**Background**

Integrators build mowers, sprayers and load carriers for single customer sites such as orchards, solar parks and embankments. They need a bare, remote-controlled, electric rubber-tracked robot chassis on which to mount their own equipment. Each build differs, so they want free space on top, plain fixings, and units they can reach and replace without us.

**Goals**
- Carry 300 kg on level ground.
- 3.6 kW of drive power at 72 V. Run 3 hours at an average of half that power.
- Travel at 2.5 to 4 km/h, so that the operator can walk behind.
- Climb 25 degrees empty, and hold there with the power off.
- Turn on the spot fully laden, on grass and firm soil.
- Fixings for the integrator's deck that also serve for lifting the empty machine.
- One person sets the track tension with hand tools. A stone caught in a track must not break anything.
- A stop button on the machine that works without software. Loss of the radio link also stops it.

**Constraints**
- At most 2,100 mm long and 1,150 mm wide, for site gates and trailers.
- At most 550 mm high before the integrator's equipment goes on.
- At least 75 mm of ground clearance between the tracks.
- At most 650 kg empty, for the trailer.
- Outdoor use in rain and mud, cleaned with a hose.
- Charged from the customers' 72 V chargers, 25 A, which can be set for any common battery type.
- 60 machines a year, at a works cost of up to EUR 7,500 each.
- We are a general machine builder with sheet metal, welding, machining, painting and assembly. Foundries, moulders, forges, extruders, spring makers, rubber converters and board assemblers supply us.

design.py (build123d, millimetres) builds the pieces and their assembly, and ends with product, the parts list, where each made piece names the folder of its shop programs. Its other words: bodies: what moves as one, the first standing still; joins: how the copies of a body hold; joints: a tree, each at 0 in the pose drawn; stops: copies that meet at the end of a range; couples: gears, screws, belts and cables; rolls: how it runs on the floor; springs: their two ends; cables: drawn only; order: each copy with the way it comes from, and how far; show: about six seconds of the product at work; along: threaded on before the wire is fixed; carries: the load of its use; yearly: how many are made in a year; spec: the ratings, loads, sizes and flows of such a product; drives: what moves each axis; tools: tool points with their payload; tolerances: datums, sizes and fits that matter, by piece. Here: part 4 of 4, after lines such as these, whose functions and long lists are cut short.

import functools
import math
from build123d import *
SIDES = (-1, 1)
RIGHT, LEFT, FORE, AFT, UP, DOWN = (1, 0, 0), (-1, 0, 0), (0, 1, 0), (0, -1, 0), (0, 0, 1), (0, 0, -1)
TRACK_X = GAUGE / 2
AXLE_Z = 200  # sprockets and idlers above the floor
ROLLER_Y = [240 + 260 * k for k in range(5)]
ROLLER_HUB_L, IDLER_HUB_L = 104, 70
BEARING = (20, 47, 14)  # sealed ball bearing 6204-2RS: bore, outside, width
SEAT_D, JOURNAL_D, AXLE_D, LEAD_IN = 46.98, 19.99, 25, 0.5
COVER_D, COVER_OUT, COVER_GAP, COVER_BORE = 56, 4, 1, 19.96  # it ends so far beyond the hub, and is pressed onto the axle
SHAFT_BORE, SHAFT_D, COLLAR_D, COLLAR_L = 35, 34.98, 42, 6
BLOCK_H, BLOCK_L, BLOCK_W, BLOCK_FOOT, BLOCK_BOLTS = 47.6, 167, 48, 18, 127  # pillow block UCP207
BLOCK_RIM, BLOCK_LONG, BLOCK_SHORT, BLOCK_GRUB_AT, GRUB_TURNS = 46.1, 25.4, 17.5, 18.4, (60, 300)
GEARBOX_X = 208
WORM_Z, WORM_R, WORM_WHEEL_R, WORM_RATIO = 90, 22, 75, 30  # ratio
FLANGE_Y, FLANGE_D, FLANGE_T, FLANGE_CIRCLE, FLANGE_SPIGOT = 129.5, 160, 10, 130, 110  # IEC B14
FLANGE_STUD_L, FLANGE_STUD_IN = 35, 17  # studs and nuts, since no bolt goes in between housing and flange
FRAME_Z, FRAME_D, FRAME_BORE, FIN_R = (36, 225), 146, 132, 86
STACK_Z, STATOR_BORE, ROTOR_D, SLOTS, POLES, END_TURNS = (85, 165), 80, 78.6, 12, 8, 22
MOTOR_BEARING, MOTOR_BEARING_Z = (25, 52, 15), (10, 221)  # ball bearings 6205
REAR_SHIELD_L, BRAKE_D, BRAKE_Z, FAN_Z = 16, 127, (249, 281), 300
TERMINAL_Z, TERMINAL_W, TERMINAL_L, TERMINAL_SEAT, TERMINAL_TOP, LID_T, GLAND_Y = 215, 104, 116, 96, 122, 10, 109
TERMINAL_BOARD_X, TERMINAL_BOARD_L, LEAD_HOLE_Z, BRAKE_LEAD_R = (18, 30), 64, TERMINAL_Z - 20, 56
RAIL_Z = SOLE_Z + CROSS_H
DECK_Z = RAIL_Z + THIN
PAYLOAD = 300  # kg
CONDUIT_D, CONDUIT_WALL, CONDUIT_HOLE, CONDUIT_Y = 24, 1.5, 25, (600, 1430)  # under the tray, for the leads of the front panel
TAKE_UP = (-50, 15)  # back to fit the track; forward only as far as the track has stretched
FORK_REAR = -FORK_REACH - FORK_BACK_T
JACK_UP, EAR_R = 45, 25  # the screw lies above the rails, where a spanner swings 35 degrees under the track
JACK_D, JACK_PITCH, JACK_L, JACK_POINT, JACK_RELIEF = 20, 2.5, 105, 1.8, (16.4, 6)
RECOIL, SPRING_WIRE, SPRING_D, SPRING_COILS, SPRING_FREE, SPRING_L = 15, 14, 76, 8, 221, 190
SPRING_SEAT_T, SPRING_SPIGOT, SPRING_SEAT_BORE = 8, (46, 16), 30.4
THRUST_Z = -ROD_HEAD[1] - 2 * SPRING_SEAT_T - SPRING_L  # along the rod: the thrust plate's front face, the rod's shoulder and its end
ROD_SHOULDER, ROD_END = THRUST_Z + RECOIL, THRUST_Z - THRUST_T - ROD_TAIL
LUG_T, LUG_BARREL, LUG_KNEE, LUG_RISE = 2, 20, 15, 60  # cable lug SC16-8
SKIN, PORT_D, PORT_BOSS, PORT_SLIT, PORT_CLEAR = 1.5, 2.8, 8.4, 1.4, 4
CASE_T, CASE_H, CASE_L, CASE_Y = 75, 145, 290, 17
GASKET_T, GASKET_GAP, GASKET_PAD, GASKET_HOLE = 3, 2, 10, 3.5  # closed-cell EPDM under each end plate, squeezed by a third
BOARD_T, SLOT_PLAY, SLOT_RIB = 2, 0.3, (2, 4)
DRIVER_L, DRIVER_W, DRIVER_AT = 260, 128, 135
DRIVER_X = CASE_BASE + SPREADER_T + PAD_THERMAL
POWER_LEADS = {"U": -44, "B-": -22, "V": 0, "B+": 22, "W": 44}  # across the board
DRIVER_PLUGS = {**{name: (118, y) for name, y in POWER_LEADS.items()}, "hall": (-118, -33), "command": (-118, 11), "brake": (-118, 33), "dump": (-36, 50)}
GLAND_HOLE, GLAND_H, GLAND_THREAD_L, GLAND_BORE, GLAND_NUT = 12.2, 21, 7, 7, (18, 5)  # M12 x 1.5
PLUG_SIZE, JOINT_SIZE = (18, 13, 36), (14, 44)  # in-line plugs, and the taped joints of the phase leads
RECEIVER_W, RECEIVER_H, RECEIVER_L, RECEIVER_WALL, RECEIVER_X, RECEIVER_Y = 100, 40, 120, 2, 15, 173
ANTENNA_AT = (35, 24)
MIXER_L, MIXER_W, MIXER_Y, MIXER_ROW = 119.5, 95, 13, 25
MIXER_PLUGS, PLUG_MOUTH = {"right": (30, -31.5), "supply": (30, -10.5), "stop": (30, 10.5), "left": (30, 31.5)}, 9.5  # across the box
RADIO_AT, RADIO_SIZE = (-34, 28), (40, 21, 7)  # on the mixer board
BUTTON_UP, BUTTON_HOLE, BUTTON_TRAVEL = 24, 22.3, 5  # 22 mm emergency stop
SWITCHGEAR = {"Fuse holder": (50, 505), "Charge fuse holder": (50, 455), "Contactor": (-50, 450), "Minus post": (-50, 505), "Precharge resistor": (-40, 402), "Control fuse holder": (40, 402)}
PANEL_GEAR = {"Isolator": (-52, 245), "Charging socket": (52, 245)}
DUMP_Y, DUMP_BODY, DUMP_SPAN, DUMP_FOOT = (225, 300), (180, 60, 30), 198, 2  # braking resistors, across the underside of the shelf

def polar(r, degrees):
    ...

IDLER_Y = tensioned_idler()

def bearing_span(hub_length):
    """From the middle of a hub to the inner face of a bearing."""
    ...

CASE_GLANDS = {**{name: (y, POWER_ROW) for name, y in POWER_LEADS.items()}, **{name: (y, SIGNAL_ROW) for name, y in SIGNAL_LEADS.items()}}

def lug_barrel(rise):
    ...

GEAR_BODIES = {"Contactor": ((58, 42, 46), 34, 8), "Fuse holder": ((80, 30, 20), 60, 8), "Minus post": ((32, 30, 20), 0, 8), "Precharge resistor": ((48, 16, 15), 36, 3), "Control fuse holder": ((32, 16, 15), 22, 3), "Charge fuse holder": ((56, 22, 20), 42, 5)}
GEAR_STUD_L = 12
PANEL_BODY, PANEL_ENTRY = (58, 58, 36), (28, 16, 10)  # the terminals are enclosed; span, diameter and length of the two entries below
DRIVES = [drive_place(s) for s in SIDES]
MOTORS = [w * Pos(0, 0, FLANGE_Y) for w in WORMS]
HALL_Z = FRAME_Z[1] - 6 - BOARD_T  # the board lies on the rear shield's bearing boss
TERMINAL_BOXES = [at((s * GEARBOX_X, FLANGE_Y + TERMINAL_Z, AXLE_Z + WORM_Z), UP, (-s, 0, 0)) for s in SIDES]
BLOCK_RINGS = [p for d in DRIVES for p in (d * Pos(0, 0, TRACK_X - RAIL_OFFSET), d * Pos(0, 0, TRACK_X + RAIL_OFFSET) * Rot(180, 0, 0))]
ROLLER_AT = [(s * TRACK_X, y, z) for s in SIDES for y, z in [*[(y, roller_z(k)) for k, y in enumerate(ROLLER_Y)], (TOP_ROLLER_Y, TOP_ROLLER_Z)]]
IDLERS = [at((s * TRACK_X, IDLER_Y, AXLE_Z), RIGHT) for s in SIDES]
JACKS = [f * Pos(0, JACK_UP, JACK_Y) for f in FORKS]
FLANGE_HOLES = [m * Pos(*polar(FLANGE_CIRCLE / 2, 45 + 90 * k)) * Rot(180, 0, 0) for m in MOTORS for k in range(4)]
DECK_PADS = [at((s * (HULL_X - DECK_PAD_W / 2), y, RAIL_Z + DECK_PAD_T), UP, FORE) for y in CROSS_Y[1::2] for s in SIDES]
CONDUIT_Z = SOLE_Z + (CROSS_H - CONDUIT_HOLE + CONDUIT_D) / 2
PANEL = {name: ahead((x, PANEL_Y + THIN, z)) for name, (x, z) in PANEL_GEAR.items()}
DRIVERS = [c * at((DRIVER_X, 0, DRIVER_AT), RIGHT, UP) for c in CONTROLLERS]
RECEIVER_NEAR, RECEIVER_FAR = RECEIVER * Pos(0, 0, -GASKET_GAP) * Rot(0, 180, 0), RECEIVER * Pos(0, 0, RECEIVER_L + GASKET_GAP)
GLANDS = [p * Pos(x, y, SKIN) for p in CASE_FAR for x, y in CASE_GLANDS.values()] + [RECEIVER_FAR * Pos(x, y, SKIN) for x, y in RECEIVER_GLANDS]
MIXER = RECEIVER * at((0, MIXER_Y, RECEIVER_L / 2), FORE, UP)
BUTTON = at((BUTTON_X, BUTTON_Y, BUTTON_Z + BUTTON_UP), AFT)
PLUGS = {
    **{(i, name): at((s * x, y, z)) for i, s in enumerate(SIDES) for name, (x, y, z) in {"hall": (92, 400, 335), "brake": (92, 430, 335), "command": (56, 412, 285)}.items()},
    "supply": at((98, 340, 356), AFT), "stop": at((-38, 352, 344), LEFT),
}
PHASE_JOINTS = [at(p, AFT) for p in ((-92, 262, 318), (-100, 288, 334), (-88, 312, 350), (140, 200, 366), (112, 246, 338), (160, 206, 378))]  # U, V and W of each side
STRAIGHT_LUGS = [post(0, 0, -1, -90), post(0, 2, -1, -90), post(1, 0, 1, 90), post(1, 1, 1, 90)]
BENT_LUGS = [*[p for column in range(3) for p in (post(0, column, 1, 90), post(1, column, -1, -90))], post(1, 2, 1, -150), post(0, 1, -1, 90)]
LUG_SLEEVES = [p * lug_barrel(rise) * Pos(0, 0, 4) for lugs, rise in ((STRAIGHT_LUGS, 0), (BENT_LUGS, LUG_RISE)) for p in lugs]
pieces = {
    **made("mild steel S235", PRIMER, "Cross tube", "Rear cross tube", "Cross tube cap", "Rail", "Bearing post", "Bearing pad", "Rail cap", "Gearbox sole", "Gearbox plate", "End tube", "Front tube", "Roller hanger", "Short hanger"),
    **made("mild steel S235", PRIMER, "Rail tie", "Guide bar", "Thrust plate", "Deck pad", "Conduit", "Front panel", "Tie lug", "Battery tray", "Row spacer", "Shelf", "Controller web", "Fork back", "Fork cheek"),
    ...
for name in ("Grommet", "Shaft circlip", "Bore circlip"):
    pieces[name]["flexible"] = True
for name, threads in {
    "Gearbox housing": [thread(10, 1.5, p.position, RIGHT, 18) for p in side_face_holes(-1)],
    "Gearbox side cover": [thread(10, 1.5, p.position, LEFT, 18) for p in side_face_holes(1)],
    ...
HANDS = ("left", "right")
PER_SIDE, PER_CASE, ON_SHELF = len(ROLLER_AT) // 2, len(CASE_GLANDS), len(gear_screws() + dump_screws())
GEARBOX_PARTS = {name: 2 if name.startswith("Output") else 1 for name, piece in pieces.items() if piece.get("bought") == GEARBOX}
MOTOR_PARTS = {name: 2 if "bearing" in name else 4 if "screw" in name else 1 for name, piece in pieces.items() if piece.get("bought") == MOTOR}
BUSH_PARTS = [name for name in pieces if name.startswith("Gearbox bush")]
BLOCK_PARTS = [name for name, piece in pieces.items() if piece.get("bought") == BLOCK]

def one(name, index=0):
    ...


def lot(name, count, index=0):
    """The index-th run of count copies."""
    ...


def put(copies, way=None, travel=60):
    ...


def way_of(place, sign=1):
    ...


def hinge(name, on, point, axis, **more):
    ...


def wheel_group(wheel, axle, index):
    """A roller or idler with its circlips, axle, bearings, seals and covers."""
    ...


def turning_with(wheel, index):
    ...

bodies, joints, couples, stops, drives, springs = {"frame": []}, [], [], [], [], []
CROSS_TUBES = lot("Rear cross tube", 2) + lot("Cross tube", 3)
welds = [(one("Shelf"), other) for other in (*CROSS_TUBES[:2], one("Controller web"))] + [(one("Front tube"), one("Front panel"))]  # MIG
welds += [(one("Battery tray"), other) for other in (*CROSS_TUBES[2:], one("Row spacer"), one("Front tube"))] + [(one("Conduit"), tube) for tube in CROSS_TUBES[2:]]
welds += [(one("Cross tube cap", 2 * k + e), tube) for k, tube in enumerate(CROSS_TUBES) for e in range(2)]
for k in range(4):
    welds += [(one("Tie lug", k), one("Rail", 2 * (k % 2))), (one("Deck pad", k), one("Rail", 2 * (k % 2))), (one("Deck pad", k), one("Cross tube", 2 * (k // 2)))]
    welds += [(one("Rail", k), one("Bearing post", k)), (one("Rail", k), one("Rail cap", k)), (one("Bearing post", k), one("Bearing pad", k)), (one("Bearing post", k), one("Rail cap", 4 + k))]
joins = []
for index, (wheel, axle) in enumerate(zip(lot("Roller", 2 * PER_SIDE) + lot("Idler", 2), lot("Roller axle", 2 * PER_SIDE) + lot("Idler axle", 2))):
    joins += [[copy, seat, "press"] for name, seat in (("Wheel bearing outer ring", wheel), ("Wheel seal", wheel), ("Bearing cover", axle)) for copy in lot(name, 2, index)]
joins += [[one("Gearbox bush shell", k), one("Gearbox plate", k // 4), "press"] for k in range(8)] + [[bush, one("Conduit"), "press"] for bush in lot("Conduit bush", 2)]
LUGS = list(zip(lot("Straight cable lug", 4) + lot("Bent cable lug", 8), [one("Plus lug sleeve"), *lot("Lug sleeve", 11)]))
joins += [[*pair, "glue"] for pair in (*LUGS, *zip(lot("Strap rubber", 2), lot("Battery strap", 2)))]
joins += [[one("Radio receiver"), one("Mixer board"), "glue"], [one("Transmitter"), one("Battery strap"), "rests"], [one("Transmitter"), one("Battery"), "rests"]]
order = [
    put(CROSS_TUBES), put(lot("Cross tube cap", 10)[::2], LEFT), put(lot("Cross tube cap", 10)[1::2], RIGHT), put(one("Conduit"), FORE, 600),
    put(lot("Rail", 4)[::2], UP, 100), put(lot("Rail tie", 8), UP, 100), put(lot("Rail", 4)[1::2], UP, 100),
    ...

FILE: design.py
for i, (side, hand) in enumerate(zip(SIDES, HANDS)):
    outward, inward = (side, 0, 0), (-side, 0, 0)
    track, inner_rail, outer_rail = one(f"{hand.capitalize()} track"), *lot("Rail", 2, i)
    right_rail, left_rail = (outer_rail, inner_rail)[::side]
    sprocket_joint, idler_index = f"{hand} sprocket", 2 * PER_SIDE + i
    welds += [(inner_rail, tube) for tube in (*CROSS_TUBES, one("Front tube"))] + [(one("Bearing post", 2 * i), one("Rear cross tube"))]
    welds += [(one("Gearbox plate", i), other) for other in (one("Gearbox sole", i), one("Rear cross tube"), *lot("End tube", 2))] + [(one("Gearbox sole", i), one("Rear cross tube"))]
    welds += [(hanger, (right_rail, left_rail)[k % 2]) for k, hanger in enumerate(lot("Roller hanger", 6, i) + lot("Short hanger", 6, i))]
    welds += [(bar, (right_rail, left_rail)[k // 3]) for k, bar in enumerate(lot("Guide bar", 6, i))]
    welds += [(plate, rail) for plate in (one("Thrust plate", i), *lot("Rail tie", 4, i)) for rail in (inner_rail, outer_rail)]
    welds += [(one("Fork back", i), cheek) for cheek in lot("Fork cheek", 2, i)]
    joins += [[pin, cheek, "press"] for pin, cheek in zip(lot("Keeper pin", 2, i), lot("Fork cheek", 2, i))]

    # The motor turns the worm, the worm wheel the keyed shaft, and the sprocket the track: 10.4 N m x 30 x 0.78 gives 240 N m, 1.6 kN and 3.1 km/h
    bodies[sprocket_joint] = [*[one(name, i) for name in ("Sprocket", "Sprocket shaft", "Shaft washer", "Shaft circlip", "Worm wheel", "Hollow shaft")], *lot("Parallel key", 3, i), *lot("Pillow block inner ring", 2, i), *lot("Grub screw", 4, i), *lot("Output bearing inner ring", 2, i)]
    bodies[f"{hand} motor"] = [*[one(name, i) for name in ("Motor rotor", "Motor sensor magnet", "Motor brake disc", "Motor fan", "Worm", "Worm tail bearing inner ring", "Worm input bearing inner ring")], *lot("Motor bearing inner ring", 2, i)]
    joints += [hinge(sprocket_joint, "frame", (side * TRACK_X, 0, AXLE_Z), LEFT), hinge(f"{hand} motor", "frame", MOTORS[i].position, FORE)]
    couples.append({"follows": f"{hand} motor", "drive": sprocket_joint, "ratio": WORM_RATIO, "between": [one("Worm", i), one("Worm wheel", i)], "unit": True})
    drives.append({"joint": sprocket_joint, "by": [one("Motor stator", i), one("Motor rotor", i)], "rated": 240, "peak": 480, "speed": 330, "brake": True})

    # The tension screw pushes the fork and its idler forward from the caged recoil spring; the lock nut keeps the setting
    fork, screw, lock, recoil = f"{hand} fork", f"{hand} tension screw", f"{hand} lock nut", f"{hand} recoil"
    turns = -360 * TAKE_UP[0] / JACK_PITCH  # the lock nut runs back to the hexagon
    front_seat, rear_seat = lot("Spring seat", 2, i)
    spring_ends = [list((JACKS[i] * Pos(0, 0, THRUST_Z + SPRING_SEAT_T + z)).position) for z in (0, SPRING_L)]
    bodies[fork] = [one("Fork back", i), one("Idler axle", i), *lot("Fork cheek", 2, i), *lot("Keeper pin", 2, i), *lot("Wheel bearing inner ring", 2, idler_index), *lot("Bearing cover", 2, idler_index)]
    bodies[recoil] = [front_seat, *[one(name, i) for name in ("Recoil rod", "Recoil washer", "Recoil nut", "Pilot screw, thread lock")]]
    bodies[screw] = [one("Tension screw", i)]
    bodies[lock] = [one("Lock nut", i)]
    bodies[f"{hand} idler"] = turning_with(one("Idler", i), idler_index)
    joints += [
        {"name": recoil, "type": "slide", "on": "frame", "moves": recoil, "at": spring_ends[0], "axis": list(AFT), "range": [0, RECOIL]},
        hinge(screw, recoil, JACKS[i].position, AFT, range=[360 * v / JACK_PITCH for v in TAKE_UP], after={lock: turns}, holds_by=[one("Lock nut", i), one("Fork back", i)]),
        {"name": lock, "type": "screw", "on": screw, "moves": lock, "at": [side * TRACK_X, IDLER_Y + FORK_REAR, AXLE_Z + JACK_UP], "axis": list(AFT), "pitch": JACK_PITCH, "range": [0, turns], "holds_by": [one("Lock nut", i), one("Fork back", i)]},
        {"name": fork, "type": "slide", "on": recoil, "moves": fork, "at": [side * TRACK_X, IDLER_Y + FORK_REAR / 2, AXLE_Z], "axis": list(FORE), "range": list(TAKE_UP), "comes_out": True},
        hinge(f"{hand} idler", fork, IDLERS[i].position, LEFT),
    ]
    stops += [{"joint": recoil, "at": end, "between": [one(name, i), one("Thrust plate", i)]} for end, name in ((0, "Recoil washer"), (RECOIL, "Recoil rod"))]
    springs.append({"copy": one("Recoil spring", i), "from": ["frame", spring_ends[0]], "to": [recoil, spring_ends[1]]})
    couples.append({"follows": fork, "drive": screw, "ratio": JACK_PITCH / 360, "between": [one("Fork back", i), one("Tension screw", i)]})
    couples.append({"follows": f"{hand} idler", "drive": sprocket_joint, "between": [one("Idler", i), one("Sprocket", i)], "belt": track})
    order += [
        {"group": recoil, "steps": [put(one("Recoil rod", i)), *[put(copy, AFT, -ROD_END) for copy in (front_seat, one("Recoil spring", i), rear_seat)]]},
        put("@" + recoil, FORE, 650), put(one("Recoil washer", i), AFT), put(one("Recoil nut", i), AFT),
        wheel_group(one("Idler", i), one("Idler axle", i), idler_index),
        {"group": screw, "steps": [put(one("Tension screw", i)), put(one("Lock nut", i), FORE, 80)]},
        {"group": fork, "steps": [put(one("Fork back", i)), put(lot("Fork cheek", 2, i), UP), put("@" + one("Idler", i), FORE, 200), put(lot("Keeper pin", 2, i), UP), put("@" + screw, AFT, 60)]},
        put("@" + fork, FORE, 400), put(one("Pilot screw, thread lock", i), UP, 20),
    ]

    for k in range(PER_SIDE):
        index = i * PER_SIDE + k
        name = f"{hand} roller {k + 1}" if k < len(ROLLER_Y) else f"{hand} top roller"
        bodies[name] = turning_with(one("Roller", index), index)
        joints.append(hinge(name, "frame", ROLLER_AT[index], LEFT))
        couples.append({"follows": name, "drive": sprocket_joint, "between": [one("Roller", index), one("Sprocket", i)], "belt": track})
        order += [wheel_group(one("Roller", index), one("Roller axle", index), index), put("@" + one("Roller", index), DOWN if k < len(ROLLER_Y) else UP, 120)]
        order += [put(copy, way, 30) for name in ("Axle washer", "Axle bolt, thread lock") for copy, way in zip(lot(name, 2, index), (RIGHT, LEFT))]

    keyed = list(Plane(DRIVES[i]).x_dir)
    steps = [put(one("Sprocket shaft", i)), put([one(name, 2 * i) for name in BLOCK_PARTS], outward, 200), put(lot("Parallel key", 3, i), keyed, 20), put(one("Sprocket", i), outward, 150), put([one(name, 2 * i + 1) for name in BLOCK_PARTS], outward, 60)]
    steps += [put(one("Grub screw", 4 * i + 2 * k + j), way_of(ring * Rot(0, 0, turn) * Rot(0, 90, 0)), 8) for k, ring in enumerate(BLOCK_RINGS[2 * i : 2 * i + 2]) for j, turn in enumerate(GRUB_TURNS)]
    steps += [put([c for name, count in GEARBOX_PARTS.items() for c in lot(name, count, i)], inward, 170), put(one("Shaft washer", i), inward, 15), put(one("Shaft circlip", i), inward, 15)]
    motor = [put([c for name, count in MOTOR_PARTS.items() for c in lot(name, count, i)]), put(lot("Flange stud, thread lock", 4, i), AFT, 30)]
    steps.append(put(f"@{hand} motor", FORE, 70))
    for k in range(4):  # each nut comes in sideways, and is tightened with an open spanner
        out = (FLANGE_HOLES[4 * i + k].position - MOTORS[i].position).normalized()
        steps.append({"put": [one("Flange nut, thread lock", 4 * i + k)], "path": [[0, FLANGE_T + FLANGE_STUD_IN - FLANGE_STUD_L - 0.5, 0], [round(60 * v, 3) for v in out]]})
    order += [put([one(name, 4 * i + k) for name in BUSH_PARTS], inward, 30) for k in range(4)]
    order += [{"group": f"{hand} motor", "steps": motor}, {"group": f"{hand} drive", "steps": steps}, {"put": [f"@{hand} drive"], "path": [[side * 15, 0, 0], [0, 0, 320]]}]

order += [put(lot("Block shim", 4), UP, BLOCK_L + 10), put(lot("Block stud, thread lock", 8), AFT, 40), put(lot("Block washer", 8), AFT, 30), put(lot("Block nut, thread lock", 8), AFT, 30)]
order += [put(lot(name, 4, i), (-side, 0, 0), 45) for i, side in enumerate(SIDES) for name in ("Gearbox washer", "Gearbox bolt, thread lock")]
order.append({"put": [one("Left track"), one("Right track")], "in_place": "wound"})  # the endless tracks are levered on with the forks run back

for i, (side, hand) in enumerate(zip(SIDES, HANDS)):
    outward, inward = (side, 0, 0), (-side, 0, 0)
    order += [
        {"group": f"{hand} driver", "steps": [put(one("Heat spreader", i)), put(one("Thermal pad", i), outward, 10), put(one("Driver board", i), outward, 20), put(lot("Board screw, thread lock", 4, i), outward, 20)]},
        {"group": f"{hand} cable plate", "steps": [
            put(one("Controller cable plate", i)), put([*lot("Cable gland", PER_CASE, i), one("Vent plug", i)], FORE, 15), put([*lot("Gland locknut", PER_CASE, i), one("Gland locknut", len(GLANDS) + i)], AFT, 15)]},
        {"group": f"{hand} controller", "steps": [
            put(one("Controller case", i)), put(f"@{hand} driver", FORE, CASE_L), put(lot("Spreader screw, thread lock", 2, i), inward, 20),
            put(one("Controller gasket", 2 * i), AFT, 20), put(one("Controller end plate", i), AFT, 20), put(lot("End plate screw", 4, 2 * i), AFT, 20),
            put(one("Controller gasket", 2 * i + 1), FORE, 20), put(f"@{hand} cable plate", FORE, 20), put(lot("End plate screw", 4, 2 * i + 1), FORE, 20)]},
        put(f"@{hand} controller", UP, 250),
    ]
order += [
    *[{"put": lot("Controller bolt", 2, k), "path": [[25, 0, 0], [0, 20 * end, 0], [0, 0, 250]]} for k, end in enumerate(SIDES)], put(lot("Controller nut", 4), LEFT, 15),
    {"group": "mixer", "steps": [put(one("Mixer board")), put(one("Radio receiver"), UP, 20)]},
    {"group": "receiver end plate", "steps": [put(one("Receiver end plate")), put(one("Grommet"), AFT, 10)]},
    {"group": "receiver cable plate", "steps": [put(one("Receiver cable plate")), put(lot("Cable gland", len(GLANDS))[2 * PER_CASE :], FORE, 15), *[put(nut, AFT, 15) for nut in lot("Gland locknut", len(GLANDS))[2 * PER_CASE :]]]},
    {"group": "receiver", "steps": [
        put(one("Receiver case")), put("@mixer", FORE, RECEIVER_L + 10), put(one("Receiver gasket"), AFT, 20), put("@receiver end plate", AFT, 20), put(lot("End plate screw", 4, 4), AFT, 20),
        put(one("Receiver gasket", 1), FORE, 20), put("@receiver cable plate", FORE, 20), put(lot("End plate screw", 4, 5), FORE, 20)]},
    put("@receiver", UP), put(one("Button bracket"), UP), put(lot("Foot screw, thread lock", 4), UP, 15),
    put([one("Emergency stop button body"), one("Emergency stop button head")], AFT, 30), put(one("Emergency stop button nut"), FORE, 20), put(one("Emergency stop button contacts"), FORE, 20),
    put([one(name) for name in SWITCHGEAR], UP, 100), put(lot("Braking resistor", 2), DOWN), put(lot("Switchgear screw", ON_SHELF), UP, 20), put(lot("Switchgear nut", ON_SHELF), DOWN, 15),  # the main fuse's link goes in last of all
    put([one(name) for name in PANEL_GEAR], FORE), put(lot("Switchgear screw", ON_SHELF + 4)[ON_SHELF:], FORE, 20), put(lot("Switchgear nut", ON_SHELF + 4)[ON_SHELF:], AFT, 15),
    put(lot("Phase joint", len(PHASE_JOINTS)), UP), put(lot("Signal plug", len(PLUGS)), UP),
    *[put([one("Battery", k), *lot("Carrying rope", 2, k)], UP, 300) for k in range(6)],
    *[{"group": strap, "steps": [put(strap), put(strip, DOWN, 10)]} for strap, strip in zip(lot("Battery strap", 2), lot("Strap rubber", 2))],
    put(lot("Tie rod", 4), UP, 60), put(lot("Tie nut", 4), DOWN, 25), put(lot("Tie nut", 4, 1), UP, 270), *[put("@" + strap, UP) for strap in lot("Battery strap", 2)], put(lot("Tie washer", 4), UP), put(lot("Strap nut", 4), UP),
    *[step for (lug, sleeve), place in zip(LUGS, LUG_SLEEVES) for step in ({"group": lug, "steps": [put(lug), put(sleeve, way_of(place), 20)]}, put("@" + lug, UP, 30))],
    put(lot("Terminal washer", 12), UP, 20), put(lot("Terminal bolt", 12), UP, 20), put([one("Transmitter"), *lot("Transmitter stick", 2)], UP),
]
joins += [[a, b, "weld"] for a, b in welds]
bodies["stop button"] = [one("Emergency stop button head")]
joints.append({"name": "stop button", "type": "slide", "on": "frame", "moves": "stop button", "at": list(BUTTON.position), "axis": list(FORE), "range": [0, BUTTON_TRAVEL], "holds_by": [one("Emergency stop button head"), one("Emergency stop button body")]})

# ---------------------------------------------------------------- cables
#
# Rails
#   72 V   six 12 V 120 Ah blocks in series, 16 mm2, through the 125 A fuse, the isolator on the front panel and the contactor;
#          58 A at rated power and 116 A at peak; 10 mm2 to each driver board, 58 A at peak; the rail floats, clear of the frame
#          the charging socket has a 30 A fuse of its own, behind the main fuse; a 2 A fuse behind the isolator guards the thin wire to the mixer board
#          the mixer board charges the drivers' capacitors through 47 ohm, and only while ENABLE is on; the contactor closes 2 s later
#   12 V   converter on the mixer board, 1 A: through the arming switch and the stop button it becomes ENABLE, which feeds the contactor's coil (0.5 A)
#          and the precharge switch, and frees the bridges and brakes through logic gates; a converter on each driver board for its gate drivers (0.1 A)
#   5 V    regulator on each board, for the Hall sensors (30 mA) or the radio receiver (30 mA);  3.3 V behind it, for the processor and the CAN bus
# Loads and inputs
#   each motor       three-phase bridge of its driver board, 29 A rated and 58 A peak, tripped by comparators at 78 A: blue, green and yellow leads of 6 mm2
#   each brake       72 V 0.35 A, low-side switch of its driver board: two-core cable; it closes when ENABLE falls, whatever the processor does
#   braking resistor 10 ohm, 810 W: a comparator on each driver board switches it across the rail above 90 V: two-core cable
#   Hall sensors     inputs of the driver board, with the winding's thermistor: six-core cable
#   each driver      CAN bus and ENABLE from the mixer board: four-core cable
#   contactor        low-side switch of the mixer board: two cores of its supply lead
#   stop button      breaks ENABLE, as the arming switch does when the radio link is lost: two red wires to the mixer board
#   radio receiver   serial input of the mixer board: three-core lead; its antenna lead leaves the box
# Steering, commutation and the stop on radio loss need the boards' firmware, which is not part of this design

BLUE, GREEN, YELLOW, RED, DARK = "#3d9fe0 plastic", "#4fbf86 plastic", "#e8c92a plastic", "#c8424e plastic", "#1c1c1e rubber"


def end_of(place, point=(0, 0, 0), way=UP):
    """A point and a heading in a piece's coordinates, as they lie in the chassis."""
    start = (place * Pos(*point)).position
    return start, (place * Pos(*(Vector(point) + Vector(way)))).position - start


def back(ends):
    return [(point, -Vector(way)) for point, way in reversed(ends)]


def cable(d, finish, *stations):
    """A station is a point with its heading, or a point that the cable passes on a fair curve."""
    points = [Vector(s[0] if len(s) == 2 else s) for s in stations]
    through = []
    for k, station in enumerate(stations):
        way = Vector(station[1]) if len(station) == 2 else (points[k + 1] - points[k]).normalized() + (points[k] - points[k - 1]).normalized()
        through.append(["frame", [round(v, 1) for v in points[k]], [round(v, 3) for v in way.normalized()]])
    return {"d": d, "finish": finish, "through": through}


def out_of_lug(place, rise=0):
    return end_of(place * lug_barrel(rise), (0, 0, LUG_BARREL))


def out_of_controller(i, name):
    """From a terminal or a plug of the driver board out through its gland."""
    (x, y), (across, row) = DRIVER_PLUGS[name], CASE_GLANDS[name]
    row, mouth = row - DRIVER_X, CASE_L - DRIVER_AT
    if name in POWER_LEADS:
        inside = [end_of(DRIVERS[i], (x, y, BOARD_T + 7), RIGHT)]
    else:
        inside = [end_of(DRIVERS[i], (x, y, BOARD_T + 7)), end_of(DRIVERS[i], (x + row - BOARD_T - 7, y, row), RIGHT)]
    return [*inside, *[end_of(DRIVERS[i], (mouth + out, across, row), RIGHT) for out in (-5, GASKET_GAP + SKIN + GLAND_H)]]


def out_of_receiver(name):
    """From the mouth of a side-entry plug of the mixer board out through its gland."""
    x, y = MIXER_PLUGS[name]
    return [end_of(MIXER, (x + PLUG_MOUTH, y, BOARD_T + 3), RIGHT), *[end_of(MIXER, (RECEIVER_L / 2 + out, y, MIXER_ROW - MIXER_Y), RIGHT) for out in (-4, GASKET_GAP + SKIN + GLAND_H)]]


def into_plug(key, x=0):
    return end_of(PLUGS[key], (x, 0, -PLUG_SIZE[2] / 2))


def out_of_plug(key, x=0):
    return end_of(PLUGS[key], (x, 0, PLUG_SIZE[2] / 2))


def to_panel(name, entry, x, z):
    """Through the conduit, at x and z from its axis, and up into one of a panel unit's two entries."""
    point, _ = end_of(PANEL[name], (-entry * PANEL_ENTRY[0] / 2, -PANEL_BODY[1] / 2 - PANEL_ENTRY[2], PANEL_BODY[2] / 2))
    return [*[((x, y, CONDUIT_Z + z), FORE) for y in (CONDUIT_Y[0] - 4, CONDUIT_Y[1] + 4)], (point, UP)]


def out_of_gland(i, k):
    y, z = polar(6.3, 72 * k + 54)
    return [end_of(TERMINAL_BOXES[i], (x, y * SIDES[i], GLAND_Y + z), RIGHT) for x in (TERMINAL_BOARD_X[1], TERMINAL_W / 2 + 19)]


def into_motor(i, x, z):
    """From the back of the terminal board down through the frame, at x and z of the motor."""
    y = SIDES[i] * (TERMINAL_Z - z)
    return [end_of(TERMINAL_BOXES[i], (TERMINAL_BOARD_X[0], y, GLAND_Y + 4), LEFT), end_of(MOTORS[i], (x, TERMINAL_SEAT - 2, z), AFT), end_of(MOTORS[i], (x, FRAME_BORE / 2 + 2, z), AFT)]


def stud_of(name, side, way):
    (_, _, height), studs, _ = GEAR_BODIES[name]
    return Vector(*SWITCHGEAR[name], DECK_Z + height + GEAR_STUD_L - 2) + Vector(side * studs / 2, 0, 0), way


cables = [cable(9, DARK, out_of_lug(BENT_LUGS[k], LUG_RISE), *back([out_of_lug(BENT_LUGS[k + 1], LUG_RISE)])) for k in (0, 2, 4)]
cables += [
    cable(9, DARK, out_of_lug(STRAIGHT_LUGS[2]), ((-88, 1494, 396), RIGHT), *back([out_of_lug(STRAIGHT_LUGS[3])])),
    cable(9, DARK, out_of_lug(BENT_LUGS[6], LUG_RISE), (82, 1370, 434), (48, 1200, 428), (6, 1000, 420), (-36, 820, 420), (-50, 690, 432), *back([out_of_lug(BENT_LUGS[7], LUG_RISE)])),
    cable(9, DARK, out_of_lug(STRAIGHT_LUGS[0]), ((-92, 554, 394), (1, 0, -0.1)), (-20, 548, 362), (12, 525, 280), stud_of("Fuse holder", -1, DOWN)),
    cable(9, DARK, out_of_lug(STRAIGHT_LUGS[1]), ((90, 552, 404), (-1, 0, 0)), (12, 545, 372), (-18, 520, 285), stud_of("Minus post", 0, (-0.4, 0, -1))),
    cable(9, DARK, stud_of("Fuse holder", 1, FORE), ((52, 552, 152), (-1, 0, -1)), *to_panel("Isolator", 1, 4.6, 0)),
    cable(9, DARK, stud_of("Contactor", 1, (0.6, 1, 0)), ((-8, 552, 168), (0, 0.2, -1)), *to_panel("Isolator", -1, -4.6, 0)),
    cable(4.5, RED, stud_of("Fuse holder", 1, (0, -1, 0.5)), stud_of("Charge fuse holder", 1, (0, -1, -0.5))),
    cable(4.5, RED, stud_of("Charge fuse holder", -1, (-0.8, 1, 0)), ((4, 550, 165), (0, 0.3, -1)), *to_panel("Charging socket", 1, 0, 7)),
    cable(4.5, DARK, stud_of("Minus post", 0, FORE), ((-30, 552, 150), (0.5, 0.3, -1)), *to_panel("Charging socket", -1, 0, -7)),
    cable(2.5, RED, stud_of("Contactor", 1, (1, -0.3, 0)), stud_of("Control fuse holder", 1, (0.5, -0.5, -1))),
    cable(2.5, RED, stud_of("Precharge resistor", -1, UP), stud_of("Contactor", -1, FORE)),
]
for i, side in enumerate(SIDES):
    for k, (phase, finish, lane) in enumerate((("U", YELLOW, 86), ("V", BLUE, 94), ("W", GREEN, 102))):  # from the controller up to its joint; then a loop beside the gearbox, and on to the motor
        joint, bow, high, low = PHASE_JOINTS[3 * i + k], 24 * (side < 0 and k > 0), 330 + 8 * k, 250 - 25 * k
        inlet, outlet = (end_of(joint, (0, 0, e * JOINT_SIZE[1] / 2)) for e in SIDES)
        home = out_of_controller(i, phase)
        over = [((lane + 4, 322, 300 + 16 * k), (0.2, -1, 0.5))] if side > 0 else []
        cables.append(cable(6, finish, *home, ((side * 62, 376 - 4 * k, (home[-1][0].Z + 315) / 2), (0.4 * side, 0, 1)), *over, inlet))
        cables.append(cable(6, finish, outlet, (side * (lane + 4), 100, 305), ((side * lane, 10, low), AFT), ((side * lane, 4 * k - 40, (high + low) / 2 - 5), UP), ((side * lane, 30, high - 6), (0, 1, 0.2)),
            (side * (lane + bow), 150, high + 26), ((side * (lane + 8), 296 - 4 * k, 388), (0, 1, 0.3)), *back(out_of_gland(i, k))))
    for k, (name, d) in enumerate((("hall", 5), ("brake", 4))):
        cables += [cable(d, DARK, *out_of_controller(i, name), into_plug((i, name))), cable(d, DARK, out_of_plug((i, name)), ((side * 100, 372 + 8 * k, 392), (0.3 * side, -1, 0)), *back(out_of_gland(i, 3 + k)))]
    cables += [
        *[cable(3, finish, *into_motor(i, 0, LEAD_HOLE_Z + 4 * k - 10), end_of(MOTORS[i], (5 * k - 5, FRAME_BORE / 2 - 9 - 5 * k, STACK_Z[1] + END_TURNS - 3), (0, -1, -0.5))) for k, finish in enumerate((YELLOW, BLUE, GREEN))],
        cable(2.5, DARK, *into_motor(i, 0, LEAD_HOLE_Z + 3), end_of(MOTORS[i], (0, MOTOR_BEARING[1] / 2 + 4, HALL_Z), (0, -1, 1))),
        cable(2.5, DARK, *into_motor(i, 0, LEAD_HOLE_Z + 8), *[end_of(MOTORS[i], (0, BRAKE_LEAD_R, z)) for z in (FRAME_Z[1] - 8, BRAKE_Z[0])]),
        cable(7, RED, *out_of_controller(i, "B+"), stud_of("Contactor", -1, (-0.3 - 0.5 * side, 1, -0.2))),
        cable(7, DARK, *out_of_controller(i, "B-"), (side * 20 - 20, 440, 248), stud_of("Minus post", 0, (-0.4, 1, -1))),
        cable(5, DARK, *out_of_controller(i, "dump"), ((side * 104, 335, 180), (0, -1, -0.3)), ((side * 134, DUMP_Y[i] + 12, 150), (0, -0.6, -1)), ((side * DUMP_BODY[0] / 2, DUMP_Y[i] - 18, RAIL_Z - 18), (-side, 0, 0))),
        cable(5, DARK, *out_of_controller(i, "command"), into_plug((i, "command"))),
        cable(5, DARK, out_of_plug((i, "command")), ((side * 52, 385, 328), (-0.2 * side, -1, 0)), *back(out_of_receiver(HANDS[i]))),
    ]
STOP_TERMINALS = [end_of(BUTTON, (s * 14, 0, -45), DOWN) for s in SIDES]
RADIO_END, RADIO_MID = RADIO_AT[0] + RADIO_SIZE[0] / 2, BOARD_T + RADIO_SIZE[2] / 2
SUPPLY_SHEATH = ((26, 345, 330), (0.1, 1, 0.3))  # its five cores run on bare from here
TURN_DOWN = [((88, 303, 335), DOWN), ((80, 335, 312), FORE)]
cables += [
    cable(2.5, DARK, end_of(MIXER, (RADIO_END - 6, RADIO_AT[1], RADIO_MID), RIGHT), end_of(MIXER, (RADIO_END + 12, RADIO_AT[1], BOARD_T + 1), (1, 0, -0.4))),
    cable(6, DARK, *out_of_receiver("supply"), SUPPLY_SHEATH),
    *[cable(2, finish, SUPPLY_SHEATH, ((62, 398 - 5 * k, 350 + k), (1, 0, 0.1)), into_plug("supply", 3 * k - 6)) for k, finish in enumerate((YELLOW, BLUE, DARK, GREEN, RED))],
    cable(4, DARK, out_of_plug("supply", -5), *TURN_DOWN, (10, 385, 280), ((SWITCHGEAR["Contactor"][0], SWITCHGEAR["Contactor"][1] - GEAR_BODIES["Contactor"][0][1] / 2, DECK_Z + 34), FORE)),
    cable(2.5, DARK, out_of_plug("supply"), *TURN_DOWN, (20, 400, 290), stud_of("Minus post", 0, (-0.2, 0.5, -1))),
    cable(2.5, YELLOW, out_of_plug("supply", 3), *TURN_DOWN, (20, 380, 280), stud_of("Precharge resistor", 1, (-0.3, 0.2, -1))),
    cable(2.5, RED, out_of_plug("supply", 6), (96, 270, 352), (104, 120, 345), (130, 40, 346), (190, -2, 342), (240, 30, 342), (222, 96, 352), (160, 98, 356), (112, 40, 320), (92, 52, 298), (88, 150, 306), (84, 330, 298), stud_of("Control fuse holder", -1, (-0.3, 0.4, -1))),
    cable(4, DARK, *out_of_receiver("stop"), into_plug("stop")),
    cable(2.5, RED, STOP_TERMINALS[0], (-30, 60, 336), (-66, 148, 322), (-77, 240, 335), (-74, 335, 345), *back([out_of_plug("stop", 3)])),
    cable(2.5, RED, STOP_TERMINALS[1], (46, 150, 350), (56, 230, 356), (10, 290, 360), (-50, 318, 356), ((-72, 338, 348), FORE), *back([out_of_plug("stop", -3)])),
    cable(2.5, DARK, end_of(MIXER, (RADIO_END - 22, RADIO_AT[1] - 6, BOARD_T + RADIO_SIZE[2]), (-1, -1, 0.6)), ((36, 181, 327), RIGHT), *[end_of(RECEIVER_NEAR, (*ANTENNA_AT, z)) for z in (-2, 6)], (64, 110, 314), (62, 20, 309), (30, -14, 302), ((-30, -28, 296), LEFT)),  # antenna: its tip stands free
]

product = {
    "name": "Rubber tracked robot chassis",
    "yearly": 60,
    "pieces": pieces,
    "bodies": bodies,
    "joins": joins,
    "joints": joints,
    "stops": stops,
    "springs": springs,
    "couples": couples,
    "drives": drives,
    "rolls": {"along": list(FORE), "wheels": [[f"{hand} sprocket", one("Sprocket", i)] for i, hand in enumerate(HANDS)]},
    # The buyer's deck stands on four posts, each bolted to a pad between the battery tray and a rail
    "tools": [{"on": one("Deck pad", k), "at": list(pad.position), "payload_kg": PAYLOAD / 4} for k, pad in enumerate(DECK_PADS)],
    "carries": [{"on": lot("Deck pad", 4), "newtons": 9.81 * PAYLOAD}],
    "tolerances": {
        "Sprocket": {"features": [{"at": [-SHAFT_BORE / 2, 0, 0], "size": "H7"}]},
        "Sprocket shaft": {"features": [{"at": [-SHAFT_D / 2, 0, z], "size": "js7"} for z in (GEARBOX_X, TRACK_X)]},
        **{name: {"features": [{"at": [SEAT_D / 2, 0, s * (bearing_span(length) + BEARING[2] / 2)], "size": "JS7"} for s in SIDES]} for name, length in (("Roller", ROLLER_HUB_L), ("Idler", IDLER_HUB_L))},  # 47 N7
        **{name: {"features": [{"at": [JOURNAL_D / 2, 0, s * length / 2], "size": "js6"} for s in SIDES]} for name, length in (("Roller axle", ROLLER_HUB_L), ("Idler axle", IDLER_HUB_L))},  # 20 g6
        "Bearing cover": {"features": [{"at": [COVER_BORE / 2, 0, 0], "size": "JS7"}]},
    },
    "cables": cables,
    "order": order,
    "show": [{"move": {"roll": 1400}, "seconds": 2.5}, {"move": {"roll": 0}, "seconds": 2.5}, {"move": {"stop button": BUTTON_TRAVEL}, "seconds": 0.5}],
    "spec": {"grams": 510000, "size": [1008, 1865, 475], "volts": 72, "watts": 3600, "run_hours": 3, "use": "vehicle, outdoor", "loads": [
        {"joint": "left sprocket", "newton_metres": 480}, {"on": one("Idler"), "newtons": 9450, "way": list(AFT)}, {"on": one("Idler"), "newtons": 2100, "way": list(UP)}]},
}
